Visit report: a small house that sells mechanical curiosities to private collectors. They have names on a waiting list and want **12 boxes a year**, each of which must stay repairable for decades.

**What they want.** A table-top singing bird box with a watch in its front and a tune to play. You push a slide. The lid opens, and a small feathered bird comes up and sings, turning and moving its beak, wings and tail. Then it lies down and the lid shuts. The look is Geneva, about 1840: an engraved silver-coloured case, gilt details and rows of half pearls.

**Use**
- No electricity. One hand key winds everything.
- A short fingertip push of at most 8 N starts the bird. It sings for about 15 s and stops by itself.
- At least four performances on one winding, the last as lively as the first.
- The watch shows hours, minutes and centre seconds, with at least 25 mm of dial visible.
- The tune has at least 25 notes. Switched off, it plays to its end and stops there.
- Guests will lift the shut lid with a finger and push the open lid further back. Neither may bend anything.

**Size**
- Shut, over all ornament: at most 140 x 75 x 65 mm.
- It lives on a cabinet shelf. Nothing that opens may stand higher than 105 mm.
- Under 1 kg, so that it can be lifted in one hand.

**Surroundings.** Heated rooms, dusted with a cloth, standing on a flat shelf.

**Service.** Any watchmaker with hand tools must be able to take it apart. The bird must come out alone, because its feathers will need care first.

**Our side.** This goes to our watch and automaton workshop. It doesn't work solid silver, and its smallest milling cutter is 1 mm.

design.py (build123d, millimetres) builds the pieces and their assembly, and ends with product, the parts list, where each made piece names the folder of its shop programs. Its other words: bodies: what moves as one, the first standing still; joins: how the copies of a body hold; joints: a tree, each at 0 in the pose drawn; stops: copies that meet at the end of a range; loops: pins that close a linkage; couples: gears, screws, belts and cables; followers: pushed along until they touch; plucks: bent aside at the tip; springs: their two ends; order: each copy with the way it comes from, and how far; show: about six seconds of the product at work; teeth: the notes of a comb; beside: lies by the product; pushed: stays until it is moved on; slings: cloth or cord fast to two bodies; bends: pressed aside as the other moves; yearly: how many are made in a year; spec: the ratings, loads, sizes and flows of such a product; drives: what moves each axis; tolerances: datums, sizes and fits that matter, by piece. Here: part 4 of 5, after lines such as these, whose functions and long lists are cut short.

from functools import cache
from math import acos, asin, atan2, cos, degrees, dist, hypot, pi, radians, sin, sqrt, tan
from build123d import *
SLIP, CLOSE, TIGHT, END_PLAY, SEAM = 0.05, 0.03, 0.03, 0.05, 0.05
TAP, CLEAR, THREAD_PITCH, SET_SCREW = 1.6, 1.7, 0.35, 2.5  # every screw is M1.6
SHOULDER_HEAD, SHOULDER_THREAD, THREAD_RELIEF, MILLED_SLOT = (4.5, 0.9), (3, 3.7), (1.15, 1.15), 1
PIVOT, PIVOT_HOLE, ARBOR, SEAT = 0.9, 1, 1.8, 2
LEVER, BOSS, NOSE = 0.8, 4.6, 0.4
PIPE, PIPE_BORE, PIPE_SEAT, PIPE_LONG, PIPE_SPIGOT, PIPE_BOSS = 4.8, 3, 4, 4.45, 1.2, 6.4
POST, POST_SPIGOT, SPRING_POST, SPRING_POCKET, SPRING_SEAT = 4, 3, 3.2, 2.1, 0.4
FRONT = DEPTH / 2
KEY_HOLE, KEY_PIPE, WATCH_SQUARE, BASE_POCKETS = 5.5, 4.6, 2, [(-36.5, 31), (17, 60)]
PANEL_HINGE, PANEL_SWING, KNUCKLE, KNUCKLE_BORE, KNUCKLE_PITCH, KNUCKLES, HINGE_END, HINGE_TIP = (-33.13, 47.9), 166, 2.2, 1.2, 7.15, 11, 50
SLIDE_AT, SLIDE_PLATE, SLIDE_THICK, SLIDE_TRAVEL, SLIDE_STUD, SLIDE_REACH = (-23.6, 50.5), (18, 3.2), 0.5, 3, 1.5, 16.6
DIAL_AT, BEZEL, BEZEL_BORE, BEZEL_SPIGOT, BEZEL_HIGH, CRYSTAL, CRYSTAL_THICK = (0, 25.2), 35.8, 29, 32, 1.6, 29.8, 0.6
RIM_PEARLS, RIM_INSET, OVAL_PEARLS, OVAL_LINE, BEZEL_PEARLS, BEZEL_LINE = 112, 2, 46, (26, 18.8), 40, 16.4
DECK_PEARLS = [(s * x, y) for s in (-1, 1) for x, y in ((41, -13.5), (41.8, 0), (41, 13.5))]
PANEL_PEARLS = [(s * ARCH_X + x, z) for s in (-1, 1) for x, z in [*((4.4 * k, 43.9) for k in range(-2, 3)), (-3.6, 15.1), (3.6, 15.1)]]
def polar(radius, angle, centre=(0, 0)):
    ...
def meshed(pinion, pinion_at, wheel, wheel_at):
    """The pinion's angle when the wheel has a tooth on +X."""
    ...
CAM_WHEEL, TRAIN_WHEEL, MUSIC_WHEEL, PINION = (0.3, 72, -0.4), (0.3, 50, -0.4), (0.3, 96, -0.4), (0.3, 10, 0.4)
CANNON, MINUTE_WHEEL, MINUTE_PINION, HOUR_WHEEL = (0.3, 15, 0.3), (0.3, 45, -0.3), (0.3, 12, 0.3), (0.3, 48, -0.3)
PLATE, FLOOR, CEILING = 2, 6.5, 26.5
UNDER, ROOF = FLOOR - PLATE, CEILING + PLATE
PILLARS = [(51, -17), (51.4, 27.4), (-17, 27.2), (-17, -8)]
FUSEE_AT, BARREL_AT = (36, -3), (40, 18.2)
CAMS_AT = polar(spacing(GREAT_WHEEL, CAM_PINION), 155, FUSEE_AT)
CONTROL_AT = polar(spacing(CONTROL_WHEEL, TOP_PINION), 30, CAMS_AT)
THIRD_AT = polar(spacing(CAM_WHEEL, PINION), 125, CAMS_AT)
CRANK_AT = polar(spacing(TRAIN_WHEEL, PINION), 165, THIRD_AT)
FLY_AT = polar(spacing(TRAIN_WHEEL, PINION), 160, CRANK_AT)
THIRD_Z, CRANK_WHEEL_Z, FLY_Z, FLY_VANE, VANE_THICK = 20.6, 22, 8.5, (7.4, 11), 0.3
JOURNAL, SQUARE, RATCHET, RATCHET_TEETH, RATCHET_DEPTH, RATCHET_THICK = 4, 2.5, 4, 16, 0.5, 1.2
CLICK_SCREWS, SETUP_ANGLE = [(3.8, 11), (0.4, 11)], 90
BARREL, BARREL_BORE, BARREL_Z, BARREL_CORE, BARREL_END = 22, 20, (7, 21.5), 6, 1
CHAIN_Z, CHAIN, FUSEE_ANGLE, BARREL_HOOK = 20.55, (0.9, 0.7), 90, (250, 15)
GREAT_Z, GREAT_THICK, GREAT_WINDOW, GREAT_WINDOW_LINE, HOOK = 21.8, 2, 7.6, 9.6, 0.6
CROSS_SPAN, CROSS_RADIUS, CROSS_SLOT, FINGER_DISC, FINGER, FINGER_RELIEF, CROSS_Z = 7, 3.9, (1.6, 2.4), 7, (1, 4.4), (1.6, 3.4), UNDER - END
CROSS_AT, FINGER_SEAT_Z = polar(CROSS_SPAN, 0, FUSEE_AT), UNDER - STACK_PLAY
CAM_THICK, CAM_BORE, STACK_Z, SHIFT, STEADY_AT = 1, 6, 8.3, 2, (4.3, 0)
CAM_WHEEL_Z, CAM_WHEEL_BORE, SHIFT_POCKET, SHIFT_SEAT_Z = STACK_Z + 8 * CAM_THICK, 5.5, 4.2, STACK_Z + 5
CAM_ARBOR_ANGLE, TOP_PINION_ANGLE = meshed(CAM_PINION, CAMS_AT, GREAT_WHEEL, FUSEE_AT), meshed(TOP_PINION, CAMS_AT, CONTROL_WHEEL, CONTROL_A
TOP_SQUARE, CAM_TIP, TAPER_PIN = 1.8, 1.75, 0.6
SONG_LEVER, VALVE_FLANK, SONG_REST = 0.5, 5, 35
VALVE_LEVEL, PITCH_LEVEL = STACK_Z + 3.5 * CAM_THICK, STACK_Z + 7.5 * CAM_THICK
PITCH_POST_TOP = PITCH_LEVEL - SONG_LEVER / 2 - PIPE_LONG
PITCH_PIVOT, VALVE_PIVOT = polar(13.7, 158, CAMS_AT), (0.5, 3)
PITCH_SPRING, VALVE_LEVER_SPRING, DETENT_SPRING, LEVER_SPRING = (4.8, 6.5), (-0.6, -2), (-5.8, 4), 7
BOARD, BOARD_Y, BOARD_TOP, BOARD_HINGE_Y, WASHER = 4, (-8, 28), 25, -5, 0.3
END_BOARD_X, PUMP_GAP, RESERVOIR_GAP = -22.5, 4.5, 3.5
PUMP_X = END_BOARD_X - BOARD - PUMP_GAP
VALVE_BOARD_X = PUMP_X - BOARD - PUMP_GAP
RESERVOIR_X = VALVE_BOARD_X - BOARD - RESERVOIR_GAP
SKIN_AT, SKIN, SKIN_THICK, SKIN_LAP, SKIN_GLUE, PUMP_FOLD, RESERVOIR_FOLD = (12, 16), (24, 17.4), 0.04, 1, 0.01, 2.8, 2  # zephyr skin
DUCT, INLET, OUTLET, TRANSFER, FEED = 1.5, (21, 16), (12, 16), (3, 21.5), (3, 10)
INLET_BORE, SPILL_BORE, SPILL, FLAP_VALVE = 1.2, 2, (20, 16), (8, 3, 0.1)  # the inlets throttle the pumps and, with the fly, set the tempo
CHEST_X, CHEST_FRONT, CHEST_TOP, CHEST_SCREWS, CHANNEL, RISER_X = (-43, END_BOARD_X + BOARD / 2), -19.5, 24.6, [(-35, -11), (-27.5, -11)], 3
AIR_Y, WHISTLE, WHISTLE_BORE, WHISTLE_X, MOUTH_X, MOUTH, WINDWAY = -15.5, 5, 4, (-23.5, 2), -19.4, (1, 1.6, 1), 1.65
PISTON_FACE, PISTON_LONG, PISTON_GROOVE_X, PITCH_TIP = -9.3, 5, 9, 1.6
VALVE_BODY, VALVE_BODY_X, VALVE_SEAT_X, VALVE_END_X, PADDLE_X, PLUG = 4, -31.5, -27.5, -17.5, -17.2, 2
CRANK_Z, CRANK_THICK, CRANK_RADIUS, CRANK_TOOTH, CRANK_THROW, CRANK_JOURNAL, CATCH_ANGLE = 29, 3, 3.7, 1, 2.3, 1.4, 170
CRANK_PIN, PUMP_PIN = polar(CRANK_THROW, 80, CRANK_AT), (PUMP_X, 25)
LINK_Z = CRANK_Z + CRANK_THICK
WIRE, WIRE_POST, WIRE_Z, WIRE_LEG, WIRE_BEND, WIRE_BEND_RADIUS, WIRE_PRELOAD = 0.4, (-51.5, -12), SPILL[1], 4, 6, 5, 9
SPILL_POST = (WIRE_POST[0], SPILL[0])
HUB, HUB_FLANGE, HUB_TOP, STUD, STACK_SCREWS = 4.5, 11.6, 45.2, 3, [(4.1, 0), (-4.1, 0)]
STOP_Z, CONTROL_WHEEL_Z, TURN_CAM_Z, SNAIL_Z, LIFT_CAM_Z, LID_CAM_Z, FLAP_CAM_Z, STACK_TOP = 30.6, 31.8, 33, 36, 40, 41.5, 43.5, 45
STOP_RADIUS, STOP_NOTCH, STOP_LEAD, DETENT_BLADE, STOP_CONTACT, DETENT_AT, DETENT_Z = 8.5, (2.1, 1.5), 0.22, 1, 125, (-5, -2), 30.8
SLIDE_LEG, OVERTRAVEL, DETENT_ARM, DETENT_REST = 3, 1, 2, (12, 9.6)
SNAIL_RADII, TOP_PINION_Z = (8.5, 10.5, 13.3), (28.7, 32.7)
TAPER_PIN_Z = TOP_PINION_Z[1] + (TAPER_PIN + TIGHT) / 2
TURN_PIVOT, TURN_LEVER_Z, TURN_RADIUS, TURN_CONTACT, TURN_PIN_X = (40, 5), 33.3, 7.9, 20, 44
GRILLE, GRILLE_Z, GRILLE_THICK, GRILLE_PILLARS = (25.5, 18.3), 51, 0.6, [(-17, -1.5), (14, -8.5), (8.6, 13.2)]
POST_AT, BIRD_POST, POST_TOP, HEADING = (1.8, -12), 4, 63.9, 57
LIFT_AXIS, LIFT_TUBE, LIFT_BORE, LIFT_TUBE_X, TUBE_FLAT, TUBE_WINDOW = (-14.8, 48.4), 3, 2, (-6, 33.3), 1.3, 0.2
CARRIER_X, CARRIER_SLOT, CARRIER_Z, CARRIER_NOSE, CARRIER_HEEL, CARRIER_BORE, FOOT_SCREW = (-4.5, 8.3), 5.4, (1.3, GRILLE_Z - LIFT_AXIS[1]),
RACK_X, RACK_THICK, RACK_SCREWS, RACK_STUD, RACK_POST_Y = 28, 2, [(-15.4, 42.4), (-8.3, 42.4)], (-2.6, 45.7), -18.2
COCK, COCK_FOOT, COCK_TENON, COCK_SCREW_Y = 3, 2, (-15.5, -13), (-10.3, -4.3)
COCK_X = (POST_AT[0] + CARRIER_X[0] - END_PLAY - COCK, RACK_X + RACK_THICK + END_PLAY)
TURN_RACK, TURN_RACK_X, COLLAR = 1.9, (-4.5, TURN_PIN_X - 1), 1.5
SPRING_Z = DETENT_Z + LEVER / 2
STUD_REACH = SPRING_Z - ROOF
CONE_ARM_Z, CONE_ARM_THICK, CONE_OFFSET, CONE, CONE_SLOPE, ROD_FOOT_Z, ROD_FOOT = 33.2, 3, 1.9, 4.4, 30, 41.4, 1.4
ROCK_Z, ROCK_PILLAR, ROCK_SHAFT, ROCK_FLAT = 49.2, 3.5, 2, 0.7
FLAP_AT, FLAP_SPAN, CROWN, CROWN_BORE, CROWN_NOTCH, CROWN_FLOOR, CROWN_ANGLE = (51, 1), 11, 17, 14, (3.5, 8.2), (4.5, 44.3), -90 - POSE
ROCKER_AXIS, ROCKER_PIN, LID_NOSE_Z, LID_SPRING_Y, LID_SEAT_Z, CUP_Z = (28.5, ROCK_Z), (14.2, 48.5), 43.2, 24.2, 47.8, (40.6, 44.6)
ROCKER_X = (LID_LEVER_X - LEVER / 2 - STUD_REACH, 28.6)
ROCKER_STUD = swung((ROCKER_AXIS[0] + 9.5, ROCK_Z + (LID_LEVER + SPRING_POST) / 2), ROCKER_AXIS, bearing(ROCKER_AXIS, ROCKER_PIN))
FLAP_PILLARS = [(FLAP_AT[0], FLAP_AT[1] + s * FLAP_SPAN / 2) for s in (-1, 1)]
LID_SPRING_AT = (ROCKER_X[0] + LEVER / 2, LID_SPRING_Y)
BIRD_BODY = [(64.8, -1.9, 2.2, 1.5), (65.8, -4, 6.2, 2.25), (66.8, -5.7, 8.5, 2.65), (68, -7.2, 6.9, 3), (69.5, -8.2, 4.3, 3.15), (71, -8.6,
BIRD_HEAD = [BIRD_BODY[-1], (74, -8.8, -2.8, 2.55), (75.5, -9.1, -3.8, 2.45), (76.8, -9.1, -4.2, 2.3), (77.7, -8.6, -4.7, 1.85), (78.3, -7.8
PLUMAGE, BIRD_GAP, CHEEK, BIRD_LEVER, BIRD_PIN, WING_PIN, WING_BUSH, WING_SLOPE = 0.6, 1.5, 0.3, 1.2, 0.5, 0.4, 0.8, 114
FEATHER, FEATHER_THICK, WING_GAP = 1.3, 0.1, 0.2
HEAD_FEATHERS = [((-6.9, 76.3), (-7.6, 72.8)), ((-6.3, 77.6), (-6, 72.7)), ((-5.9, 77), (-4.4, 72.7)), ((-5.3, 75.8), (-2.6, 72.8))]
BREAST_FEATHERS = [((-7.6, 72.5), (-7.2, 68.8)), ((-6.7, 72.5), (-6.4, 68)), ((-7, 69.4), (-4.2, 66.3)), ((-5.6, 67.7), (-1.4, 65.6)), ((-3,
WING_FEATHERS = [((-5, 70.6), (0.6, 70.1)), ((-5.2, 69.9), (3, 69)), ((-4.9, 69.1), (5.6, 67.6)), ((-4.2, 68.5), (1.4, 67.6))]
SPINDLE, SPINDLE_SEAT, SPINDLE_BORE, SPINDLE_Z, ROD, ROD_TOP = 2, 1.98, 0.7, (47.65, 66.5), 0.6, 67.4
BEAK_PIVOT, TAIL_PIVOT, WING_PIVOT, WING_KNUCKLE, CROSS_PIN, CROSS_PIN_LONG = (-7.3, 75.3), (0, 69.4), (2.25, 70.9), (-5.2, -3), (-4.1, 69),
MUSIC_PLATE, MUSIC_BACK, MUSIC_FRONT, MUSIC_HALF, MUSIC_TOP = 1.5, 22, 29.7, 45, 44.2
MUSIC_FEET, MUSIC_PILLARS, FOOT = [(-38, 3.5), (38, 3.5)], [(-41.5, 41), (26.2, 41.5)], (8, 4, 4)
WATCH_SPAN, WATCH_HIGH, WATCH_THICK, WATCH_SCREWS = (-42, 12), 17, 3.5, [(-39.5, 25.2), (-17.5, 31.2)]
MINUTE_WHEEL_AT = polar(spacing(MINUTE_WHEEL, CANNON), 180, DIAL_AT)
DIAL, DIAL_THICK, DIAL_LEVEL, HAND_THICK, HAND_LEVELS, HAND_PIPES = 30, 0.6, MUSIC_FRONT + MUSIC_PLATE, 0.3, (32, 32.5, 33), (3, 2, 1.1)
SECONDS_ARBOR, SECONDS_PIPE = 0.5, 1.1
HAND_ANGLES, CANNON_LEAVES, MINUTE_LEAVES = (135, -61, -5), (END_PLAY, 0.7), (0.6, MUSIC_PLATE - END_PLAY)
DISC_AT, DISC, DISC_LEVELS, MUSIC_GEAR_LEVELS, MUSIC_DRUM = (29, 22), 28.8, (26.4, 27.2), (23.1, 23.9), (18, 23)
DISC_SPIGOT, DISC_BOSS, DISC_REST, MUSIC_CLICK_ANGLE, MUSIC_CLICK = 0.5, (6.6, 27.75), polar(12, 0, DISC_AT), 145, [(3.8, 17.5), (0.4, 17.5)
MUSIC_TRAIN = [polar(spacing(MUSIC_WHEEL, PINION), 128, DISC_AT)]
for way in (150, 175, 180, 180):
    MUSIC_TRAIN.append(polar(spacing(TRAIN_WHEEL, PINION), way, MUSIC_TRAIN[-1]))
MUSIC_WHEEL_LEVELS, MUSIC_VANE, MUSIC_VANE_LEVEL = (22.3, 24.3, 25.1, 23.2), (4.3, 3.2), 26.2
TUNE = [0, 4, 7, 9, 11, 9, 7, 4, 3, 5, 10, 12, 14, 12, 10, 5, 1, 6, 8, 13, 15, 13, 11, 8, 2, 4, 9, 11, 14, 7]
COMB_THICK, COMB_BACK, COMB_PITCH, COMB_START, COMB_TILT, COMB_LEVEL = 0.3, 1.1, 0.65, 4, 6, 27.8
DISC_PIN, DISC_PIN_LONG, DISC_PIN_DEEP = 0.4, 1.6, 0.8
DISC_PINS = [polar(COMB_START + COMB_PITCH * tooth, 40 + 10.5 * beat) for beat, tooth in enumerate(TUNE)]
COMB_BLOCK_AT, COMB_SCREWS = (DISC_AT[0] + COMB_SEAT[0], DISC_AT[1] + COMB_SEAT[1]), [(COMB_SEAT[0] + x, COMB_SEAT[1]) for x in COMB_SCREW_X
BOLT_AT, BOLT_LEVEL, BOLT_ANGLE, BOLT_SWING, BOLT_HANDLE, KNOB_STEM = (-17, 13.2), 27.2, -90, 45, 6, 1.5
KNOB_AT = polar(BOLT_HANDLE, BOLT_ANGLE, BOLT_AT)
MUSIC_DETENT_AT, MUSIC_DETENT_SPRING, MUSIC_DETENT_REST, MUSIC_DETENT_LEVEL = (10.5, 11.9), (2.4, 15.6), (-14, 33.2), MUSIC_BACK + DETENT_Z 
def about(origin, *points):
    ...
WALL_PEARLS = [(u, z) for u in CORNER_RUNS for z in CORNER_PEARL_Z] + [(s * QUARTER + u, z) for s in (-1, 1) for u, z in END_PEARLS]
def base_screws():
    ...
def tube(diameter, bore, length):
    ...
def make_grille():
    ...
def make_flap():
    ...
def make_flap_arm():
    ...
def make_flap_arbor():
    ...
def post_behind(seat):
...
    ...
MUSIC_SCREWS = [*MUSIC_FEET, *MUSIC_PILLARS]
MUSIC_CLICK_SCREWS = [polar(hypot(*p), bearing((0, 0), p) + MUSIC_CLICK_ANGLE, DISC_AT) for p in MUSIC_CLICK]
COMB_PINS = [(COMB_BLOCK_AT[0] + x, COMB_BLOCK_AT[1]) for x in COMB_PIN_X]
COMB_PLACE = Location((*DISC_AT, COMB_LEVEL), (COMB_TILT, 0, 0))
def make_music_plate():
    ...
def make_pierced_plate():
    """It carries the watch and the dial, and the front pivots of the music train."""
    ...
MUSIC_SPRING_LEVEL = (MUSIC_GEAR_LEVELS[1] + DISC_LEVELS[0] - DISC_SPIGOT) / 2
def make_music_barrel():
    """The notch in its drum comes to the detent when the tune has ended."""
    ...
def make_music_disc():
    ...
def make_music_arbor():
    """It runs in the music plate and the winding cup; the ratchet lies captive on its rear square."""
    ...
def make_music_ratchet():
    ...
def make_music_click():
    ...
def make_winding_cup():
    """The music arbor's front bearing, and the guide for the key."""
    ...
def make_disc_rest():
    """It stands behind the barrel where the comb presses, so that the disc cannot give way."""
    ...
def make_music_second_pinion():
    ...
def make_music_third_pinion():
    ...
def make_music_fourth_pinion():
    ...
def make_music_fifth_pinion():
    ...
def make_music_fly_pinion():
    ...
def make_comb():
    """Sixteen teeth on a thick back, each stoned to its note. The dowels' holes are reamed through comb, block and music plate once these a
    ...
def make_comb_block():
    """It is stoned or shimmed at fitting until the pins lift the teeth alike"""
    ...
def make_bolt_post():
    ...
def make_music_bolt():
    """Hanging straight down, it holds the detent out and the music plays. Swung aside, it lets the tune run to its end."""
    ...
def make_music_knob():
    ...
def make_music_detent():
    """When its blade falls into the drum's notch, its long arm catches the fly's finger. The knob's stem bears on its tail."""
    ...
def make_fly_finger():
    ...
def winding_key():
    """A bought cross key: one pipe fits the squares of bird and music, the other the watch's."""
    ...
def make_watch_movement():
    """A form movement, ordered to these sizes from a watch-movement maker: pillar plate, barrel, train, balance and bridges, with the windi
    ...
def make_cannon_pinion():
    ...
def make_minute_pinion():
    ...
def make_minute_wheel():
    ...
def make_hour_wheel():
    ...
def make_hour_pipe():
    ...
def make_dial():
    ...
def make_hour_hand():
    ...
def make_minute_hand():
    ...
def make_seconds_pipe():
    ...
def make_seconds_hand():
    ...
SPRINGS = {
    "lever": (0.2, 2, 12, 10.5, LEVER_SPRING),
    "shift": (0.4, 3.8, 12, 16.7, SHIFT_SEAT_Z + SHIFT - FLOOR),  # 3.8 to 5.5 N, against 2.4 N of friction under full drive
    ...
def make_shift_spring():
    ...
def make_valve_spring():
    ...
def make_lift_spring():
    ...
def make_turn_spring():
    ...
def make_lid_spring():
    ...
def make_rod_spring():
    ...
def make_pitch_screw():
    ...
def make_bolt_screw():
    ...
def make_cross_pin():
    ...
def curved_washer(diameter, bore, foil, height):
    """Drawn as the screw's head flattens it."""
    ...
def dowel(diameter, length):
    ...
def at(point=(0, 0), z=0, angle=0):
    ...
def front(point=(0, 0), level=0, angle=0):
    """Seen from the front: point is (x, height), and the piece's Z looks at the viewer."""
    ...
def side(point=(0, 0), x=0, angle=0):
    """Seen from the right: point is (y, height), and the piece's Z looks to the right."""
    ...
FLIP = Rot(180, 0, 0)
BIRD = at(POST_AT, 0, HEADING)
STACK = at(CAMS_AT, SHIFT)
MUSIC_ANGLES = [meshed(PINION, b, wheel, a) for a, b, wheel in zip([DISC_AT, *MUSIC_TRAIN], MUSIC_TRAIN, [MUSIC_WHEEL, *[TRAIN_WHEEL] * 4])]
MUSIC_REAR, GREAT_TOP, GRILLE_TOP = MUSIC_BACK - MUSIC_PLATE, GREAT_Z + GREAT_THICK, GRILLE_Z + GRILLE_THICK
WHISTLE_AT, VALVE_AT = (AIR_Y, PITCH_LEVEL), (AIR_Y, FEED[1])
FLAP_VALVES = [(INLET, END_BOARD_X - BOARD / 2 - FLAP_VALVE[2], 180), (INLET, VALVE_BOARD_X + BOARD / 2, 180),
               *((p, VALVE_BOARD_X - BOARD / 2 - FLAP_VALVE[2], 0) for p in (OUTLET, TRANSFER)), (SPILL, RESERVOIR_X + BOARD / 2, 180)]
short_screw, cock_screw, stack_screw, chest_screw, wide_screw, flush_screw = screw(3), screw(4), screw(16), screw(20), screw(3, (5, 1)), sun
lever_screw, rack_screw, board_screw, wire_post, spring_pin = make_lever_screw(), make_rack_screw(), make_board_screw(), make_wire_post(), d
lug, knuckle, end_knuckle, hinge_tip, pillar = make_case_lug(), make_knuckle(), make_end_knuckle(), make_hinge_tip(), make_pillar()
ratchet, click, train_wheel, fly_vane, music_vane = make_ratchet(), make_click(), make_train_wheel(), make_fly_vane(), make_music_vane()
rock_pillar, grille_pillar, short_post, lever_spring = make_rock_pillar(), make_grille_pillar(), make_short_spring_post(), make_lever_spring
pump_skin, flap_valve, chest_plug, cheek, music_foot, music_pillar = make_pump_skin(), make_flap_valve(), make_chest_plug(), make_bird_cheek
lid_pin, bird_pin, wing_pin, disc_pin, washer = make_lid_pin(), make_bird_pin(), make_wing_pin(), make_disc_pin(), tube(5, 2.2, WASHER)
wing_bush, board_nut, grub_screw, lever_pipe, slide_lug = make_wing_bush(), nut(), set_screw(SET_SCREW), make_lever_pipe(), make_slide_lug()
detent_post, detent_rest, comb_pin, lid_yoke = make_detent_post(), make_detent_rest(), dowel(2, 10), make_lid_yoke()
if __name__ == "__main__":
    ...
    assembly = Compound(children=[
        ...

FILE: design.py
        at(LID_SPRING_AT, CUP_Z[0]) * make_lid_spring(),  # Lid spring-1
        at(z=GRILLE_Z) * make_grille(),  # Grille-1
        *[at(p, ROOF) * grille_pillar for p in GRILLE_PILLARS],  # Grille pillar
        at(z=GRILLE_Z) * make_flap(),  # Flap-1
        at(FLAP_AT, GRILLE_Z - LEVER) * make_flap_arm(),  # Flap arm-1
        front((FLAP_AT[0], ROCK_Z), -FLAP_PILLARS[1][1] - ROCK_PILLAR / 2) * make_flap_arbor(),  # Flap arbor-1
        front((CONTROL_AT[0], ROCK_Z + 0.5), CROWN_BORE / 2 - CONTROL_AT[1]) * dowel(1, 4),  # Short pin-1
        at(z=UNDER) * make_bottom_plate(),  # Bottom plate-1
        at(z=CEILING) * make_top_plate(),  # Top plate-1
        *[at(p) * pillar for p in PILLARS],  # Pillar
        at(PITCH_PIVOT, FLOOR) * make_pitch_post(),  # Pitch post-1
        at(DETENT_AT, ROOF) * detent_post,  # Detent post-1
        at(DETENT_REST) * detent_rest,  # Detent rest-1
        at(TURN_PIVOT) * make_turn_post(),  # Turn post-1
        at(post_behind(PITCH_SPRING), FLOOR) * make_tall_spring_post(),  # Tall spring post-1
        at(post_behind(VALVE_LEVER_SPRING), FLOOR) * make_valve_spring_post(),  # Valve spring post-1
        at(post_behind(DETENT_SPRING), ROOF) * short_post,  # Short spring post-1
        side(ROCKER_STUD, ROCKER_X[0] + LEVER, -90) * short_post,  # Short spring post-2
        side(RACK_STUD, RACK_X, 180) * FLIP * short_post,  # Short spring post-3
        at(RACK_POST, ROOF, 90) * make_rack_post(),  # Rack post-1
        *[side((y, z), x - LEVER_SPRING) * lever_spring for (x, y), z in ((PITCH_SPRING, PITCH_LEVEL), (VALVE_LEVER_SPRING, VALVE_LEVEL), (DETENT_SPRING, SPRING_Z))],  # Lever spring
        at(BARREL_AT) * make_barrel(),  # Barrel-1
        at(BARREL_AT, BARREL_Z[0]) * make_barrel_lid(),  # Barrel lid-1
        at(BARREL_AT) * make_barrel_arbor(),  # Barrel arbor-1
        at(BARREL_AT, sum(BARREL_Z) / 2) * FLIP * mainspring(BARREL_BORE, 0.3, 12, 23, 1.2),  # Mainspring-1
        at(BARREL_AT, ROOF + RATCHET_THICK, SETUP_ANGLE) * FLIP * ratchet,  # Ratchet-1
        at(BARREL_AT, ROOF + RATCHET_THICK, SETUP_ANGLE) * FLIP * click,  # Click-1
        at(FUSEE_AT, 0, FUSEE_ANGLE) * make_fusee(),  # Fusee-1
        at(FUSEE_AT) * make_fusee_arbor(),  # Fusee arbor-1
        at(FUSEE_AT, FINGER_SEAT_Z - LEVER, FUSEE_ANGLE) * make_stop_finger(),  # Stop finger-1
        at(CROSS_AT, CROSS_Z) * make_maltese_cross(),  # Maltese cross-1
        at(CROSS_AT) * make_cross_stud(),  # Cross stud-1
        at(FUSEE_AT, GREAT_Z) * make_great_wheel(),  # Great wheel-1
        at(FUSEE_AT, GREAT_TOP + RATCHET_THICK) * FLIP * ratchet,  # Ratchet-2
        at(FUSEE_AT, GREAT_TOP + RATCHET_THICK) * FLIP * click,  # Click-2
        at(FUSEE_AT, CHAIN_Z) * make_chain(),  # Chain-1
        at(THIRD_AT, 0, meshed(PINION, THIRD_AT, CAM_WHEEL, CAMS_AT)) * make_third_pinion(),  # Third pinion-1
        at(CRANK_AT, 0, meshed(PINION, CRANK_AT, TRAIN_WHEEL, THIRD_AT)) * make_crank_pinion(),  # Crank pinion-1
        at(FLY_AT, 0, meshed(PINION, FLY_AT, TRAIN_WHEEL, CRANK_AT)) * make_fly_pinion(),  # Fly pinion-1
        at(THIRD_AT, THIRD_Z) * train_wheel,  # Train wheel-1
        at(CRANK_AT, CRANK_WHEEL_Z) * train_wheel,  # Train wheel-2
        *[at(FLY_AT, FLY_Z, a) * front(level=ARBOR / 2) * fly_vane for a in (0, 180)],  # Fly vane
        at(CRANK_AT, CRANK_Z) * make_crank(),  # Crank-1
        at(CRANK_AT, CRANK_Z + CRANK_THICK / 2, 90) * front(level=CRANK_JOURNAL / 2 + SET_SCREW) * grub_screw,  # Set screw-1
        at(CRANK_PIN, LINK_Z + END_PLAY) * make_pump_link(),  # Pump link-1
        STACK * at(angle=CAM_ARBOR_ANGLE) * make_cam_arbor(),  # Cam arbor-1
        STACK * make_cam_hub(),  # Cam hub-1
        STACK * at(STEADY_AT, STACK_Z - 1.2) * dowel(1, 10),  # Steady pin-1
        STACK * at(z=STACK_Z) * make_valve_cam_a(),  # Valve cam A-1
        STACK * at(z=STACK_Z + CAM_THICK) * make_valve_cam_b(),  # Valve cam B-1
        STACK * at(z=STACK_Z + 2 * CAM_THICK) * make_valve_cam_c(),  # Valve cam C-1
        STACK * at(z=STACK_Z + 3 * CAM_THICK) * make_valve_cam_d(),  # Valve cam D-1
        STACK * at(z=STACK_Z + 4 * CAM_THICK) * make_pitch_cam_a(),  # Pitch cam A-1
        STACK * at(z=STACK_Z + 5 * CAM_THICK) * make_pitch_cam_b(),  # Pitch cam B-1
        STACK * at(z=STACK_Z + 6 * CAM_THICK) * make_pitch_cam_c(),  # Pitch cam C-1
        STACK * at(z=STACK_Z + 7 * CAM_THICK) * make_pitch_cam_d(),  # Pitch cam D-1
        STACK * at(z=CAM_WHEEL_Z) * make_cam_wheel(),  # Cam wheel-1
        STACK * at(z=TOP_PINION_Z[0], angle=TOP_PINION_ANGLE) * make_top_pinion(),  # Top pinion-1
        STACK * at(angle=CAM_ARBOR_ANGLE) * side((0, TAPER_PIN_Z), -1.6) * dowel(TAPER_PIN + TIGHT, 3.2),  # Taper pin-1
        at(CAMS_AT, FLOOR) * make_shift_spring(),  # Shift spring-1
        at(PITCH_PIVOT, PITCH_LEVEL - SONG_LEVER / 2) * make_pitch_lever(),  # Pitch lever-1
        at(PITCH_PIVOT, PITCH_LEVEL - SONG_LEVER / 2) * lever_pipe,  # Lever pipe-1
        at(VALVE_PIVOT, VALVE_LEVEL - SONG_LEVER / 2) * make_valve_lever(),  # Valve lever-1
        side((AIR_Y, VALVE_LEVEL), PADDLE_X) * make_paddle(),  # Paddle-1
        at(VALVE_PIVOT) * make_valve_arbor(),  # Valve arbor-1
        at(VALVE_PIVOT, CONE_ARM_Z) * make_cone_arm(),  # Cone arm-1
        at(VALVE_PIVOT, CONE_ARM_Z + CONE_ARM_THICK / 2, -90) * front(level=(SEAT - CLOSE) / 2 + SET_SCREW) * grub_screw,  # Set screw-2
        at(CONE_AT) * make_lifting_cone(),  # Lifting cone-1
        at((END_BOARD_X, 0)) * make_end_board(),  # End board-1
        at((PUMP_X, 0)) * make_pump_board(),  # Pump board-1
        at((VALVE_BOARD_X, 0)) * make_valve_board(),  # Valve board-1
        at((RESERVOIR_X, 0)) * make_reservoir_board(),  # Reservoir board-1
        at(PUMP_PIN) * make_pump_stud(),  # Pump stud-1
        *[side(SKIN_AT, x + BOARD / 2) * pump_skin for x in (PUMP_X, VALVE_BOARD_X)],  # Pump skin
        side(SKIN_AT, RESERVOIR_X + BOARD / 2) * make_reservoir_skin(),  # Reservoir skin-1
        *[side(*place) * flap_valve for place in FLAP_VALVES],  # Flap valve
        at(WIRE_POST) * wire_post,  # Wire post-1
        at(SPILL_POST, 0, 90) * wire_post,  # Wire post-2
        side(SPILL, SPILL_POST[0] - 1.5) * make_spill_pin(),  # Spill pin-1
        at(WIRE_POST, WIRE_Z) * make_reservoir_spring(),  # Reservoir spring-1
        at() * make_wind_chest(),  # Wind chest-1
        *[side((AIR_Y, z), CHEST_X[0]) * chest_plug for z in (FEED[1], TRANSFER[1])],  # Chest plug
        side(VALVE_AT) * make_valve_body(),  # Valve body-1
        side(VALVE_AT) * make_air_valve(),  # Air valve-1
        side(VALVE_AT, CHEST_X[0] + PLUG) * make_valve_spring(),  # Valve spring-1
        side(WHISTLE_AT) * make_whistle(),  # Whistle-1
        side(WHISTLE_AT) * make_whistle_plug(),  # Whistle plug-1
        side(WHISTLE_AT) * make_piston(),  # Piston-1
        at(CONTROL_AT) * make_control_stud(),  # Control stud-1
        at(CONTROL_AT) * make_control_hub(),  # Control hub-1
        at(CONTROL_AT, STOP_Z) * make_stop_cam(),  # Stop cam-1
        at(CONTROL_AT, CONTROL_WHEEL_Z) * make_control_wheel(),  # Control wheel-1
        at(CONTROL_AT, TURN_CAM_Z) * make_turn_cam(),  # Turn cam-1
        at(CONTROL_AT, SNAIL_Z) * make_snail(),  # Snail-1
        at(CONTROL_AT, LIFT_CAM_Z) * make_lift_cam(),  # Lift cam-1
        at(CONTROL_AT, LID_CAM_Z) * make_lid_cam(),  # Lid cam-1
        at(CONTROL_AT, 0, CROWN_ANGLE) * make_flap_cam(),  # Flap cam-1
        at(DETENT_AT, DETENT_Z) * make_detent(),  # Detent-1
        at(TURN_PIVOT, TURN_LEVER_Z) * make_turn_lever(),  # Turn lever-1
        at(TURN_PIVOT, TURN_LEVER_Z) * lever_pipe,  # Lever pipe-2
        at(TURN_PIN) * make_turn_pin(),  # Turn pin-1
        side(LIFT_AXIS, RACK_X) * make_lift_rack(),  # Lift rack-1
        front((RACK_POST[0], RACK_STUD[1]), -RACK_POST_Y - 9) * dowel(1, 10),  # Steady pin-2
        side(LIFT_AXIS, COCK_X[0]) * make_left_cock(),  # Left cock-1
        side(LIFT_AXIS, COCK_X[1]) * make_right_cock(),  # Right cock-1
        front((RACK_POST[0], RACK_STUD[1]), SPRING_SEAT - RACK_STUD[0]) * make_lift_spring(),  # Lift spring-1
        side(LIFT_AXIS) * make_lift_tube(),  # Lift tube-1
        side(LIFT_AXIS, RACK_X, -90) * make_lift_pinion(),  # Lift pinion-1
        side(LIFT_AXIS, POST_AT[0]) * make_carrier(),  # Carrier-1
        side(LIFT_AXIS) * make_turn_rack(),  # Turn rack-1
        side(LIFT_AXIS, TURN_RACK_X[1] - COLLAR) * make_rack_collar(),  # Rack collar-1
        side(LIFT_AXIS, LIFT_TUBE_X[1]) * make_turn_spring(),  # Turn spring-1
        at(POST_AT) * make_bird_post(),  # Bird post-1
        at(POST_AT, GRILLE_Z) * make_post_foot(),  # Post foot-1
        at(POST_AT, SPINDLE_Z[0], -90) * make_turn_pinion(),  # Turn pinion-1
        BIRD * make_spindle(),  # Spindle-1
        BIRD * at(z=ROD_FOOT_Z) * make_push_rod(),  # Push rod-1
        BIRD * at(z=ROD_FOOT_Z) * make_rod_foot(),  # Rod foot-1
        BIRD * at(z=ROD_FOOT_Z + 1) * make_rod_spring(),  # Rod spring-1
        *[BIRD * front(level=level) * cheek for level in (BIRD_GAP / 2, -BIRD_GAP / 2 - CHEEK)],  # Bird cheek
        BIRD * front(level=-BIRD_GAP / 2) * make_bird_keel(),  # Bird keel-1
        BIRD * front(level=-BIRD_LEVER / 2) * make_lifter(),  # Lifter-1
        BIRD * front(CROSS_PIN, -CROSS_PIN_LONG / 2) * make_cross_pin(),  # Cross pin-1
        BIRD * front(BEAK_PIVOT, -BIRD_LEVER / 2) * make_lower_beak(),  # Lower beak-1
        BIRD * make_upper_beak(),  # Upper beak-1
        BIRD * front(TAIL_PIVOT, -BIRD_LEVER / 2) * make_tail_lever(),  # Tail lever-1
        BIRD * make_tail(),  # Tail-1
        *[BIRD * front(p, -BIRD_GAP / 2 - CHEEK) * bird_pin for p in (BEAK_PIVOT, TAIL_PIVOT)],  # Bird pin
        BIRD * make_left_shell(),  # Left shell-1
        BIRD * make_right_shell(),  # Right shell-1
        BIRD * make_bird_head(),  # Bird head-1
        BIRD * make_left_wing(),  # Left wing-1
        BIRD * make_right_wing(),  # Right wing-1
        BIRD * feathers(HEAD_FEATHERS, BIRD_HEAD, 0, -1),  # Left head feathers-1
        BIRD * feathers(HEAD_FEATHERS, BIRD_HEAD, 0, 1),  # Right head feathers-1
        BIRD * feathers(BREAST_FEATHERS, BIRD_BODY, 0, -1),  # Left breast feathers-1
        BIRD * feathers(BREAST_FEATHERS, BIRD_BODY, 0, 1),  # Right breast feathers-1
        BIRD * feathers(WING_FEATHERS, BIRD_BODY, WING_GAP + PLUMAGE, -1),  # Left wing feathers-1
        BIRD * feathers(WING_FEATHERS, BIRD_BODY, WING_GAP + PLUMAGE, 1),  # Right wing feathers-1
        *[BIRD * side((s * WING_PIVOT[0], WING_PIVOT[1]), WING_KNUCKLE[0] - 1.15) * wing_pin for s in (-1, 1)],  # Wing pin
        *[BIRD * side((s * WING_PIVOT[0], WING_PIVOT[1]), WING_KNUCKLE[0]) * wing_bush for s in (-1, 1)],  # Wing bush
        front(level=MUSIC_REAR) * make_music_plate(),  # Music plate-1
        front(level=MUSIC_FRONT) * make_pierced_plate(),  # Pierced plate-1
        *[front(p) * music_foot for p in MUSIC_FEET],  # Music foot
        *[front(p) * music_pillar for p in MUSIC_PILLARS],  # Music pillar
        front(DISC_AT) * make_music_barrel(),  # Music barrel-1
        front(DISC_AT) * make_music_disc(),  # Music disc-1
        *[front(DISC_AT) * at(p, DISC_LEVELS[1] - DISC_PIN_DEEP) * disc_pin for p in DISC_PINS],  # Disc pin
        front(DISC_AT, 0, MUSIC_CLICK_ANGLE) * make_music_arbor(),  # Music arbor-1
        front(DISC_AT, MUSIC_SPRING_LEVEL) * mainspring(MUSIC_DRUM[0], 0.2, 1.8, 29, 0.7),  # Music spring-1
        front(DISC_AT, MUSIC_BACK, MUSIC_CLICK_ANGLE) * make_music_ratchet(),  # Music ratchet-1
        front(DISC_AT, MUSIC_BACK, MUSIC_CLICK_ANGLE) * make_music_click(),  # Music click-1
        front(DISC_AT) * make_winding_cup(),  # Winding cup-1
        front(DISC_REST) * make_disc_rest(),  # Disc rest-1
        front(MUSIC_TRAIN[0], 0, MUSIC_ANGLES[0]) * make_music_second_pinion(),  # Music second pinion-1
        front(MUSIC_TRAIN[1], 0, MUSIC_ANGLES[1]) * make_music_third_pinion(),  # Music third pinion-1
        front(MUSIC_TRAIN[2], 0, MUSIC_ANGLES[2]) * make_music_fourth_pinion(),  # Music fourth pinion-1
        front(MUSIC_TRAIN[3], 0, MUSIC_ANGLES[3]) * make_music_fifth_pinion(),  # Music fifth pinion-1
        front(MUSIC_TRAIN[4], 0, MUSIC_ANGLES[4]) * make_music_fly_pinion(),  # Music fly pinion-1
        *[front(p, level) * train_wheel for p, level in zip(MUSIC_TRAIN, MUSIC_WHEEL_LEVELS)],  # Train wheel
        *[front(MUSIC_TRAIN[4], MUSIC_VANE_LEVEL, a) * front(level=ARBOR / 2) * music_vane for a in (80, 260)],  # Music vane
        front() * COMB_PLACE * make_comb(),  # Comb-1
        front(COMB_BLOCK_AT) * make_comb_block(),  # Comb block-1
        *[front(p, MUSIC_REAR + 0.2) * comb_pin for p in COMB_PINS],  # Comb pin
        front(MUSIC_TRAIN[4], LEAVES["music fly"][1]) * make_fly_finger(),  # Fly finger-1

        front(MUSIC_DETENT_AT, MUSIC_DETENT_LEVEL) * make_music_detent(),  # Music detent-1
        front(MUSIC_DETENT_AT, MUSIC_BACK) * detent_post,  # Detent post-2
        front(MUSIC_DETENT_REST, MUSIC_BACK - ROOF) * detent_rest,  # Detent rest-2
        front(post_behind(MUSIC_DETENT_SPRING), MUSIC_BACK) * short_post,  # Short spring post-4
        side((-MUSIC_BACK - STUD_REACH, MUSIC_DETENT_SPRING[1]), MUSIC_DETENT_SPRING[0] - LEVER_SPRING) * lever_spring,  # Lever spring-4
        front(BOLT_AT, MUSIC_BACK) * make_bolt_post(),  # Bolt post-1
        front(BOLT_AT, BOLT_LEVEL, BOLT_ANGLE) * make_music_bolt(),  # Music bolt-1
        front(KNOB_AT) * make_music_knob(),  # Music knob-1
        front(BOLT_AT, BOLT_LEVEL + LEVER) * curved_washer(5, 2.2, 0.08, 0.52),  # Wave washer-1
        front(DIAL_AT, MUSIC_FRONT) * make_watch_movement(),  # Watch movement-1
        front(DIAL_AT, MUSIC_FRONT - 1.95) * tube(1.2, 0.55, 4.3),  # Centre arbor-1
        front(DIAL_AT, MUSIC_FRONT - 3.15) * dowel(SECONDS_ARBOR, 6.85),  # Seconds arbor-1
        front(DIAL_AT, MUSIC_FRONT, meshed(CANNON, DIAL_AT, MINUTE_WHEEL, MINUTE_WHEEL_AT)) * make_cannon_pinion(),  # Cannon pinion-1
        front(MINUTE_WHEEL_AT, MUSIC_FRONT, meshed(MINUTE_PINION, MINUTE_WHEEL_AT, HOUR_WHEEL, DIAL_AT)) * make_minute_pinion(),  # Minute pinion-1
        front(MINUTE_WHEEL_AT, MUSIC_FRONT + 0.2) * make_minute_wheel(),  # Minute wheel-1
        front(DIAL_AT, MUSIC_FRONT + 0.75) * make_hour_wheel(),  # Hour wheel-1
        front(DIAL_AT, MUSIC_FRONT) * make_hour_pipe(),  # Hour pipe-1
        front(DIAL_AT, DIAL_LEVEL) * make_dial(),  # Dial-1
        front(DIAL_AT, HAND_LEVELS[0], HAND_ANGLES[0]) * make_hour_hand(),  # Hour hand-1
        front(DIAL_AT, HAND_LEVELS[1], HAND_ANGLES[1]) * make_minute_hand(),  # Minute hand-1
        front(DIAL_AT, HAND_LEVELS[2], HAND_ANGLES[2]) * make_seconds_hand(),  # Seconds hand-1
        front(DIAL_AT, HAND_LEVELS[2] + HAND_THICK - SECONDS_PIPE) * make_seconds_pipe(),  # Seconds pipe-1
        *[at(p, ROOF + RATCHET_THICK) * short_screw for p in (*SETUP_SCREWS, BARREL_AT)],  # Short screw
        *[at(FUSEE_AT) * at((x, -y), GREAT_TOP + RATCHET_THICK) * short_screw for x, y in CLICK_SCREWS],  # Short screw
        *[at(p, GRILLE_TOP) * short_screw for p in GRILLE_PILLARS],  # Short screw
        at(POST_AT) * at((FOOT_SCREW, 0), GRILLE_Z + LEVER) * short_screw,  # Short screw-9
        *[front(p, MUSIC_BACK + LEVER) * short_screw for p in MUSIC_CLICK_SCREWS],  # Short screw
        *[at(p, ROOF + COCK_FOOT) * cock_screw for p in COCK_SCREWS],  # Cock screw
        *[at(CONTROL_AT) * at(p, STACK_TOP) * stack_screw for p in STACK_SCREWS],  # Stack screw
        *[at(p, CHEST_TOP) * chest_screw for p in CHEST_SCREWS],  # Chest screw
        *[at(p, ROOF) * wide_screw for p in PILLARS],  # Wide screw
        at(CONTROL_AT, HUB_TOP + END_PLAY) * wide_screw,  # Wide screw-5
        at(TURN_PIVOT, TURN_LEVER_Z + PIPE_SPIGOT + END_PLAY) * wide_screw,  # Wide screw-6
        *[at(p) * FLIP * flush_screw for p in base_screws()],  # Flush screw
        *[front(p, MUSIC_REAR) * FLIP * flush_screw for p in (*MUSIC_SCREWS, COMB_BLOCK_AT)],  # Flush screw
        *[front(p, DIAL_LEVEL) * flush_screw for p in (*MUSIC_SCREWS, *WATCH_SCREWS)],  # Flush screw
        *[front() * COMB_PLACE * at(p, COMB_BACK) * flush_screw for p in COMB_SCREWS],  # Flush screw
        *[at(p, z) * lever_screw for p, z in ((CRANK_PIN, LINK_Z), (PUMP_PIN, LINK_Z), (DETENT_AT, DETENT_Z - END_PLAY))],  # Lever screw
        front(MUSIC_DETENT_AT, MUSIC_DETENT_LEVEL - END_PLAY) * lever_screw,  # Lever screw-4
        at(PITCH_PIVOT, PITCH_POST_TOP) * make_pitch_screw(),  # Pitch screw-1
        *[side(p, COCK_X[1]) * FLIP * rack_screw for p in RACK_SCREWS],  # Rack screw
        *[at((x, BOARD_HINGE_Y), FLOOR) * board_screw for x in (PUMP_X, RESERVOIR_X)],  # Board screw
        *[at((x, BOARD_HINGE_Y), FLOOR) * washer for x in (PUMP_X, RESERVOIR_X)],  # Washer
        *[at((x, BOARD_HINGE_Y), UNDER) * FLIP * board_nut for x in (PUMP_X, RESERVOIR_X)],  # Nut
        front(BOLT_AT, BOLT_LEVEL) * make_bolt_screw(),  # Bolt screw-1
        side((FRONT + 16, KEY_PIPE / 2), 0, 90) * winding_key(),  # Winding key-1
    ])


# ---------------------------------------------------------------- Product

UP, DOWN, LEFT, RIGHT, FORE, AFT = [0, 0, 1], [0, 0, -1], [-1, 0, 0], [1, 0, 0], [0, -1, 0], [0, 1, 0]
TAILWARD, BIRD_RIGHT, BEAKWARD, BIRD_LEFT = ([*polar(1, HEADING + a), 0] for a in (0, 90, 180, 270))


def copies(text):
    """'Lid, Lid pin-1..2' gives Lid-1, Lid pin-1 and Lid pin-2; a group keeps its @name."""
    names = []
    for item in text.split(", "):
        name, _, numbers = item.partition("-")
        first, _, last = (numbers or "1").partition("..")
        names += [item] if item[0] == "@" else [f"{name}-{k}" for k in range(int(first), int(last or first) + 1)]
    return names


def made(material, finish, names, **more):
    return {name: {"folder": name.lower().replace(" ", "_"), "material": material, "finish": finish, **more} for name in names.split(", ")}


def bought(name, material="steel", finish="polished steel", **more):
    return {"bought": name, "material": material, "finish": finish, **more}


def thread(male, start, end):
    return {"male": male, "d": TAP, "pitch": THREAD_PITCH, "from": list(start), "to": list(end)}


def bought_screw(kind, length, start=0.0):
    return bought(f"slotted {kind} M1.6x{length}", finish="blackened steel", threads=[thread(True, (0, 0, -start), (0, 0, -length))])


def joined(how, to, names):
    return [[name, *copies(to), how] for name in copies(names)]


def joint(name, point, axis, span=None, on="case", kind="hinge", **more):
    return {"name": name, "type": kind, "on": on, "moves": name, "at": list(point), "axis": axis, **({"range": list(span)} if span else {}), **more}


def geared(follows, drive, ratio, between, **more):
    return {"follows": follows, "drive": drive, "ratio": ratio, "between": copies(between), **more}


def rides(name, between, toward):
    return {"joint": name, "between": copies(between), "toward": toward}


def pushes(spring, kind, body, seat, way, on="case"):
    """A coil spring that pushes the body's seat this way."""
    return {"copy": copies(spring)[0], "from": [on, [s - w * SPRINGS[kind][4] for s, w in zip(seat, way)]], "to": [body, list(seat)]}


def put(names, way=None, travel=30, **more):
    return {"put": copies(names), **({"from": way, "travel": travel} if way else {}), **more}


def each(names, way, travel=30):
    return [put(name, way, travel) for name in names.split(", ")]


def group(name, *steps):
    return {"group": name, "steps": list(steps)}


def on_bird(x, y, z):
    return list((BIRD * Pos(x, y, z)).position)


def on_front(point, level):
    return [point[0], -level, point[1]]


def on_comb(x, y):
    return list((front() * COMB_PLACE * Pos(x, y, COMB_THICK / 2)).position)


PANEL_KNUCKLES, BODY_KNUCKLES = (", ".join(f"Knuckle-{k}" for k in range(first, KNUCKLES + 1, 2)) for first in (1, 2))
RIM_ROW, BEZEL_ROW, OVAL_ROW = f"Pearl-1..{RIM_PEARLS}", f"Pearl-{RIM_PEARLS + 1}..{RIM_PEARLS + BEZEL_PEARLS}", f"Oval pearl-1..{OVAL_PEARLS}"
FIRST_WALL_PEARL = len(PANEL_PEARLS) + len(DECK_PEARLS) + 1
PANEL_ROW, DECK_ROW = f"Peg pearl-1..{len(PANEL_PEARLS)}", f"Peg pearl-{len(PANEL_PEARLS) + 1}..{FIRST_WALL_PEARL - 1}"
WALL_ROW, PIN_ROW = f"Peg pearl-{FIRST_WALL_PEARL}..{FIRST_WALL_PEARL + len(WALL_PEARLS) - 1}", f"Disc pin-1..{len(TUNE)}"
VALVE_CAMS, PITCH_CAMS = (", ".join(f"{kind} cam {letter}" for letter in "ABCD") for kind in ("Valve", "Pitch"))
CONTROL_CAMS = "Stop cam, Control wheel, Turn cam, Snail, Lift cam, Lid cam, Flap cam"
TOP_POSTS = "Grille pillar-1..3, Control stud, Detent post, Detent rest, Turn post, Short spring post, Rack post, Spring cup, Rock pillar-1..4"
MUSIC_POSTS = "Bolt post, Detent post-2, Detent rest-2, Short spring post-4, Disc rest"
LEFT_FEATHERS, RIGHT_FEATHERS = (", ".join(f"{flank} {place} feathers" for place in ("head", "breast", "wing")) for flank in ("Left", "Right"))
MUSIC_ARBORS = ("disc", "music second", "music third", "music fourth", "music fifth", "music fly")
WATCH = "key-wound cylinder watch movement with centre seconds, 18000 beats an hour: spring motor, escapement and 60:1 gearbox"

product = {
    "name": "Singing bird box with watch and disc music",
    "yearly": 12,
    "pieces": {
        **made("nickel silver", "silver", "Base, Body, Cover, Case lug, Front panel, Knuckle, End knuckle, Hinge tip, Slide knob, Slide keeper, Slide lug, Bird post, Post foot"),
        **made("brass C360", "gold", "Oval frame, Bezel, Lid lug, Lid bush"),
        **made("brass C260", "gold", "Lid, Grille, Flap, Hour hand, Minute hand"),
        **made("steel C45", "blackened steel", "Seconds hand"),
        **made("steel C45", "gold", "Lid post, Lid rod, Lid yoke"),
        **made("brass C260", "brass", "Bottom plate, Top plate, Flap arm, Great wheel, Train wheel, Fly vane, Crank, Pump link, Cam wheel, Control wheel, Cone arm, Left cock, Right cock, "
               "Lift pinion, Bird cheek, Lifter, Tail lever, Music plate, Pierced plate, Music vane, Minute wheel, Hour wheel"),
        **made("brass C360", "brass", f"{VALVE_CAMS}, {PITCH_CAMS}, Stop cam, Turn cam, Snail, Lift cam, Lid cam, Flap cam, Control hub, Cam hub, Rock pillar, Spring cup, Grille pillar, Pillar, "
               "Pitch post, Detent post, Detent rest, Lever pipe, Tall spring post, Valve spring post, Short spring post, Barrel, Barrel lid, Fusee, Pump stud, Wire post, Chest plug, Valve body, "
               "Whistle, Whistle plug, Carrier, Rack collar, Turn pinion, Rod foot, Music foot, Music pillar, Music barrel, Music disc, Comb block, Bolt post, Hour pipe, Seconds pipe, Wing bush, "
               "Lid pipe, Rack post, Winding cup, Music knob"),
        **made("nickel silver", "nickel", "Lift tube, Spindle, Piston, Air valve"),
        **made("steel C45", "polished steel", "Hinge pin, Slide plate, Rocker shaft, Rocker arm, Rocker finger, Lid lever, Flap arbor, Barrel arbor, Fusee arbor, Third pinion, Crank pinion, Fly pinion, "
               "Cam arbor, Top pinion, Pitch lever, Valve lever, Paddle, Valve arbor, Lifting cone, Control stud, Detent, Turn lever, Lift rack, Turn rack, Push rod, Music arbor, "
               "Music second pinion, Music third pinion, Music fourth pinion, Music fifth pinion, Music fly pinion, Music bolt, Cannon pinion, Minute pinion, Slide leg, Cross stud, "
               "Turn post, Turn pin, Slide rod, Disc rest, Music detent, Fly finger, Spill pin, Lid pin, Cross pin, Bird pin, Wing pin, Disc pin"),
        **made("alloy steel 42CrMo4", "blackened steel", "Lever screw, Pitch screw, Rack screw, Bolt screw", threads=[thread(True, (0, 0, -THREAD_RELIEF[1]), (0, 0, -SHOULDER_THREAD[0]))]),
        **made("alloy steel 42CrMo4", "blackened steel", "Board screw", threads=[thread(True, (0, 0, -THREAD_RELIEF[1]), (0, 0, -SHOULDER_THREAD[1]))]),
        **made("spring steel", "blackened steel", "Ratchet, Click, Music ratchet, Music click, Stop finger, Maltese cross, "
               "Lever spring, Shift spring, Slide spring, Valve spring, Lift spring, Turn spring, Lid spring, Closing spring, Rod spring"),
        **made("spring steel", "polished steel", "Reservoir spring", flexible=True),
        **made("spring steel", "polished steel", "Comb"),
        **made("maple", "maple", "End board, Pump board, Valve board, Reservoir board, Wind chest"),
        **made("leather", "white leather", "Pump skin, Reservoir skin, Flap valve"),
        **made("copper", "white enamel", "Dial"),
        **made("brass C260", "#2f7a4a paint", "Bird keel"),
        **made("acrylic", "#eee8d2 plastic", "Lower beak"),
        **made("resin", "#eee8d2 plastic", "Upper beak"),
        **made("resin", "#2aa0d8 paint", "Left shell, Right shell"),
        **made("resin", "#b8454c paint", "Bird head"),
        **made("resin", "#7a5540 paint", "Left wing, Right wing, Tail"),
        **{f"{flank} {place} feathers": bought("small dyed feathers", "fabric", f"{colour} paint")
           for flank in ("Left", "Right") for place, colour in (("head", "#c8505a"), ("breast", "#35b4e8"), ("wing", "#8a6248"))},
        "Pearl": bought("half pearl 2.2", "glass", "#f2ece6 plastic"),
        "Oval pearl": bought("half pearl 2.6", "glass", "#f2ece6 plastic"),
        "Peg pearl": bought("half pearl 2.4 on a peg", "glass", "#f2ece6 plastic"),
        "Crystal": bought("flat watch glass 29.8 x 0.6", "glass", "clear"),
        "Mainspring": bought("mainspring 12 x 0.3 x 470 with hooking studs", "spring steel", "blackened steel", flexible=True),
        "Music spring": bought("mainspring 1.8 x 0.2 x 545 with hooking studs", "spring steel", "blackened steel", flexible=True),
        "Chain": bought("fusee chain 0.9 x 0.7 x 210 with two hooks", finish="blackened steel"),
        "Watch movement": bought(WATCH, "brass", "brass", threads=[thread(False, (*p, 0), (*p, -WATCH_THICK)) for p in about(DIAL_AT, *WATCH_SCREWS)]),
        "Centre arbor": bought(WATCH),
        "Seconds arbor": bought(WATCH),
        "Short screw": bought_screw("cheese head screw DIN 84", 3),
        "Cock screw": bought_screw("cheese head screw DIN 84", 4),
        "Stack screw": bought_screw("cheese head screw DIN 84", 16),
        "Chest screw": bought_screw("cheese head screw DIN 84", 20),
        "Wide screw": bought_screw("large pan head screw DIN 921", 3),
        "Flush screw": bought_screw("countersunk screw DIN 963", 4, 0.8),
        "Set screw": {"bought": "ISO4026 M1.6x2.5"},
        "Nut": {"bought": "ISO4032 M1.6"},
        "Washer": {"bought": "ISO7089 M2"},
        "Wave washer": bought("watchmaker's curved friction spring 5 x 2.2, foil 0.08, 0.8 high when free, 1.5 N", "phosphor bronze", "brass", flexible=True),
        **{f"{name} pin": {"bought": f"ISO2338 {size}"} for name, size in (("Steady", "1x10"), ("Comb", "2x10"), ("Short", "1x4"))},
        "Winding key": bought("double-ended winding key, squares 2.5 and 2.0"),
        "Taper pin": bought("clockmaker's taper pin 0.6, cut to 3.2", "brass", "brass"),
        "Coiled pin": bought("coiled spring pin ISO 8750 1.2 x 14"),
    },
    "bodies": {name: copies(text) for name, text in {
        "case": "Base",
        "slide": "Slide plate, Slide knob, Slide keeper, Slide leg",
        "panel": f"Front panel, Bezel, Crystal, {PANEL_KNUCKLES}, {BEZEL_ROW}, {PANEL_ROW}",
        "song": f"Control hub, {CONTROL_CAMS}, Stack screw-1..2",
        "cams": f"Cam arbor, Cam hub, Steady pin, {VALVE_CAMS}, {PITCH_CAMS}, Cam wheel, Top pinion, Taper pin",
        "fusee": "Fusee, Fusee arbor, Great wheel, Ratchet-2, Click-2, Short screw-4..5, Stop finger",
        "cross": "Maltese cross",
        "barrel": "Barrel, Barrel lid",
        "third": "Third pinion, Train wheel",
        "crank": "Crank pinion, Train wheel-2, Crank, Set screw, Lever screw",
        "fly": "Fly pinion, Fly vane-1..2",
        "pump link": "Pump link",
        "pump": "Pump board, Pump stud, Lever screw-2",
        "reservoir": "Reservoir board, Flap valve-5",
        "pitch lever": "Pitch lever, Lever pipe",
        "piston": "Piston",
        "valve lever": "Valve lever, Paddle, Valve arbor, Cone arm, Lifting cone, Set screw-2",
        "valve": "Air valve",
        "detent": "Detent",
        "rocker": "Rocker shaft, Rocker arm, Rocker finger, Short spring post-2",
        "lid lever": "Lid lever, Lid pipe, Lid pin-3",
        "lid rod": "Lid rod, Lid yoke-1..2",
        "lid": "Lid, Lid lug, Lid pin-2",
        "lift rack": "Lift rack, Short spring post-3",
        "lift": "Lift tube, Lift pinion, Carrier, Bird post, Post foot, Short screw-9",
        "flap": "Flap, Flap arm, Flap arbor, Short pin",
        "turn lever": "Turn lever, Turn pin, Lever pipe-2",
        "turn rack": "Turn rack, Rack collar",
        "bird": "Spindle, Turn pinion, Bird cheek-1..2, Bird keel, Bird pin-1..2, Left shell, Right shell, Bird head, Upper beak, Wing pin-1..2, "
                "Left head feathers, Right head feathers, Left breast feathers, Right breast feathers",
        "rod": "Push rod, Rod foot, Lifter, Cross pin",
        "beak": "Lower beak",
        "left wing": "Left wing, Wing bush, Left wing feathers",
        "right wing": "Right wing, Wing bush-2, Right wing feathers",
        "tail": "Tail lever, Tail",
        "seconds": "Seconds arbor, Seconds hand, Seconds pipe",
        "minutes": "Centre arbor, Cannon pinion, Minute hand",
        "minute wheel": "Minute pinion, Minute wheel",
        "hours": "Hour wheel, Hour pipe, Hour hand",
        "disc": f"Music barrel, Music disc, {PIN_ROW}",
        "music second": "Music second pinion, Train wheel-3",
        "music third": "Music third pinion, Train wheel-4",
        "music fourth": "Music fourth pinion, Train wheel-5",
        "music fifth": "Music fifth pinion, Train wheel-6",
        "music fly": "Music fly pinion, Music vane-1..2, Fly finger",
        "music detent": "Music detent",
        "bolt": "Music bolt, Music knob",
    }.items()},
    "joins": [
        # The case, the lid post and the turn lever are hard soldered; pearls and glass are cemented after all heating.
        *joined("solder", "Body", f"Cover, Case lug-1..2, Slide lug-1..2, End knuckle-1..2, {BODY_KNUCKLES}"),
        *joined("solder", "Cover", "Oval frame"),
        *joined("solder", "Front panel", f"Bezel, {PANEL_KNUCKLES}"),
        *joined("solder", "Lid", "Lid lug"), *joined("solder", "Grille", "Lid post"), *joined("solder", "Turn lever", "Turn pin, Lever pipe-2"),
        *joined("glue", "End knuckle", "Hinge tip"), *joined("glue", "End knuckle-2", "Hinge tip-2"), *joined("glue", "Slide lug-2", "Slide rod"),
        *joined("glue", "Cover", f"{RIM_ROW}, {DECK_ROW}"), *joined("glue", "Oval frame", OVAL_ROW), *joined("glue", "Body", WALL_ROW),
        *joined("glue", "Bezel", f"Crystal, {BEZEL_ROW}"), *joined("glue", "Front panel", PANEL_ROW),
        # Small pieces of the movements are soft soldered.
        # The lifter is set to the shut beak in a jig; the levers' noses and the cam arbor's tip are stoned at fitting
        *joined("solder", "Bottom plate", "Pillar-1..4, Pitch post, Tall spring post, Valve spring post, Wire post-1..2, Cross stud"),
        *joined("solder", "Top plate", TOP_POSTS),
        *joined("solder", "Slide knob", "Slide plate, Slide keeper, Slide leg"),
        *joined("solder", "Grille", "Lid bush"), *joined("solder", "Lid rod", "Lid yoke-1..2"), *joined("solder", "Lid lever", "Lid pipe"), *joined("solder", "Rocker arm", "Short spring post-2"),
        *joined("solder", "Flap", "Flap arm"), *joined("solder", "Flap arm", "Flap arbor, Short pin"),
        *joined("solder", "Rocker shaft", "Rocker arm, Rocker finger"),
        *joined("solder", "Fly pinion", "Fly vane-1..2"), *joined("solder", "Music fly pinion", "Music vane-1..2, Fly finger"),
        *([f"Train wheel-{k}", f"{name} pinion-1", "solder"] for k, name in enumerate(("Third", "Crank", "Music second", "Music third", "Music fourth", "Music fifth"), 1)),
        *joined("solder", "Valve lever", "Paddle, Valve arbor"), *joined("solder", "Cone arm", "Lifting cone"), *joined("solder", "Pitch lever", "Lever pipe"),
        *joined("solder", "Lift rack", "Short spring post-3"), *joined("solder", "Music bolt", "Music knob"),
        *joined("solder", "Music plate", MUSIC_POSTS), *joined("solder", "Pierced plate", "Winding cup"),
        *joined("solder", "Lift tube", "Carrier, Lift pinion"), *joined("solder", "Bird post", "Post foot"), *joined("solder", "Turn rack", "Rack collar"),
        *joined("solder", "Spindle", "Bird cheek-1..2"), *joined("solder", "Push rod", "Lifter"),
        *joined("solder", "Wire post", "Reservoir spring"), *joined("solder", "Whistle", "Whistle plug"),
        *joined("solder", "Steady pin", "Cam hub, Cam wheel"),
        *joined("solder", "Minute pinion", "Minute wheel"), *joined("solder", "Hour pipe", "Hour wheel"), *joined("solder", "Seconds pipe", "Seconds hand"),
        # Driven fits; the seats of fusee, cam hub and cam wheel are knurled, and each barrel's lid is turned to suit its barrel.
        *joined("press", "End knuckle", "Coiled pin"), *joined("press", "End knuckle-2", "Coiled pin-2"),
        *joined("press", "Barrel", "Barrel lid"), *joined("press", "Music barrel", "Music disc"), *joined("press", "Comb block", "Comb pin-1..2"),
        *joined("press", "Spindle", "Turn pinion"),  # friction tight, and turned to set the bird's heading
        *joined("press", "Fusee arbor", "Fusee"), *joined("press", "Cam arbor", "Cam hub, Taper pin"), *joined("press", "Cam hub", "Cam wheel"),
        *joined("crimp", "Cannon pinion", "Centre arbor"),  # a dimple, not drawn, grips by friction and slips when the hands are set
        *joined("press", "Hour pipe", "Hour hand"), *joined("press", "Cannon pinion", "Minute hand"),  # reamed, and seated on a shoulder
        # Bellows, plumage, dial and the smallest pins are cemented. All screws of moving pieces go in with thread lock.
        *joined("glue", "Fusee arbor", "Ratchet-2, Stop finger"),  # their squares carry the torque
        *joined("glue", "Wind chest", "End board, Valve board, Valve body, Whistle, Chest plug-1..2"),
        *joined("glue", "End board", "Pump skin, Flap valve"), *joined("glue", "Valve board", "Pump skin-2, Reservoir skin, Flap valve-2..4"),  # the air lifts each flap's free end
        *joined("glue", "Pump board", "Pump skin-1..2, Pump stud"), *joined("glue", "Reservoir board", "Reservoir skin, Flap valve-5"),
        *joined("glue", "Wire post-2", "Spill pin"),  # slid in until it touches the full reservoir's flap
        *joined("glue", "Bird cheek", "Bird keel, Left shell, Bird pin-1..2"), *joined("glue", "Bird cheek-2", "Bird keel, Right shell"),
        *joined("glue", "Left shell", "Bird head, Wing pin, Left breast feathers"), *joined("glue", "Right shell", "Bird head, Wing pin-2, Right breast feathers"),
        *joined("glue", "Left wing", "Wing bush, Left wing feathers"), *joined("glue", "Right wing", "Wing bush-2, Right wing feathers"),
        *joined("glue", "Bird head", "Upper beak, Left head feathers, Right head feathers"), *joined("glue", "Tail lever", "Tail"), *joined("glue", "Push rod", "Rod foot"),
        *joined("glue", "Lid post", "Lid pin"), *joined("glue", "Lid lug", "Lid pin-2"), *joined("glue", "Lid lever", "Lid pin-3"), *joined("glue", "Lifter", "Cross pin"),
        *joined("glue", "Rack post", "Steady pin-2"), *joined("glue", "Pierced plate", "Dial"), *joined("glue", "Seconds arbor", "Seconds pipe"), *joined("glue", "Music disc", PIN_ROW),
    ],
    "joints": [
        joint("slide", on_front(SLIDE_AT, FRONT), RIGHT, (0, SLIDE_TRAVEL), kind="slide"),
        joint("panel", (0, *PANEL_HINGE), LEFT, (0, PANEL_SWING), holds_by=copies("Coiled pin, Knuckle")),
        # One turn of the control cams is one performance of about 16 s. A short push on the slide lifts the detent until the stop cam carries it, and the slide springs back;
        # at the end of the turn the detent falls and catches the crank's tooth
        joint("song", (*CONTROL_AT, SNAIL_Z), DOWN, after={"slide": SLIDE_TRAVEL}),
        joint("cams", (*CAMS_AT, CAM_WHEEL_Z), UP, (-SHIFT, 3 * CAM_THICK - SHIFT), kind="turn-slide"),
        joint("fusee", (*FUSEE_AT, CHAIN_Z), UP),  # a key winds it back under the click, four turns from stop to stop
        joint("cross", (*CROSS_AT, CROSS_Z + LEVER / 2), UP),
        joint("barrel", (*BARREL_AT, sum(BARREL_Z) / 2), UP),
        joint("third", (*THIRD_AT, THIRD_Z), UP),
        joint("crank", (*CRANK_AT, CRANK_WHEEL_Z), UP),
        joint("fly", (*FLY_AT, CRANK_WHEEL_Z), UP),
        joint("pump", (PUMP_X, BOARD_HINGE_Y, SKIN_AT[1]), UP, (-5, 5)),
        joint("pump link", (*PUMP_PIN, LINK_Z + LEVER / 2), UP, (-11, 3), on="pump"),
        joint("reservoir", (RESERVOIR_X, BOARD_HINGE_Y, SKIN_AT[1]), UP, (-4, 1), holds_by="load"),
        joint("pitch lever", (*PITCH_PIVOT, PITCH_LEVEL), UP, (-15, 15)),
        joint("piston", (PISTON_FACE, *WHISTLE_AT), RIGHT, (-5.2, 6.1), kind="slide"),
        joint("valve lever", (*VALVE_PIVOT, VALVE_LEVEL), DOWN, (-1, 4)),
        joint("valve", (VALVE_SEAT_X, *VALVE_AT), LEFT, (0, 1.3), kind="slide"),
        joint("detent", (*DETENT_AT, SPRING_Z), UP, (-3.5, 4.2)),
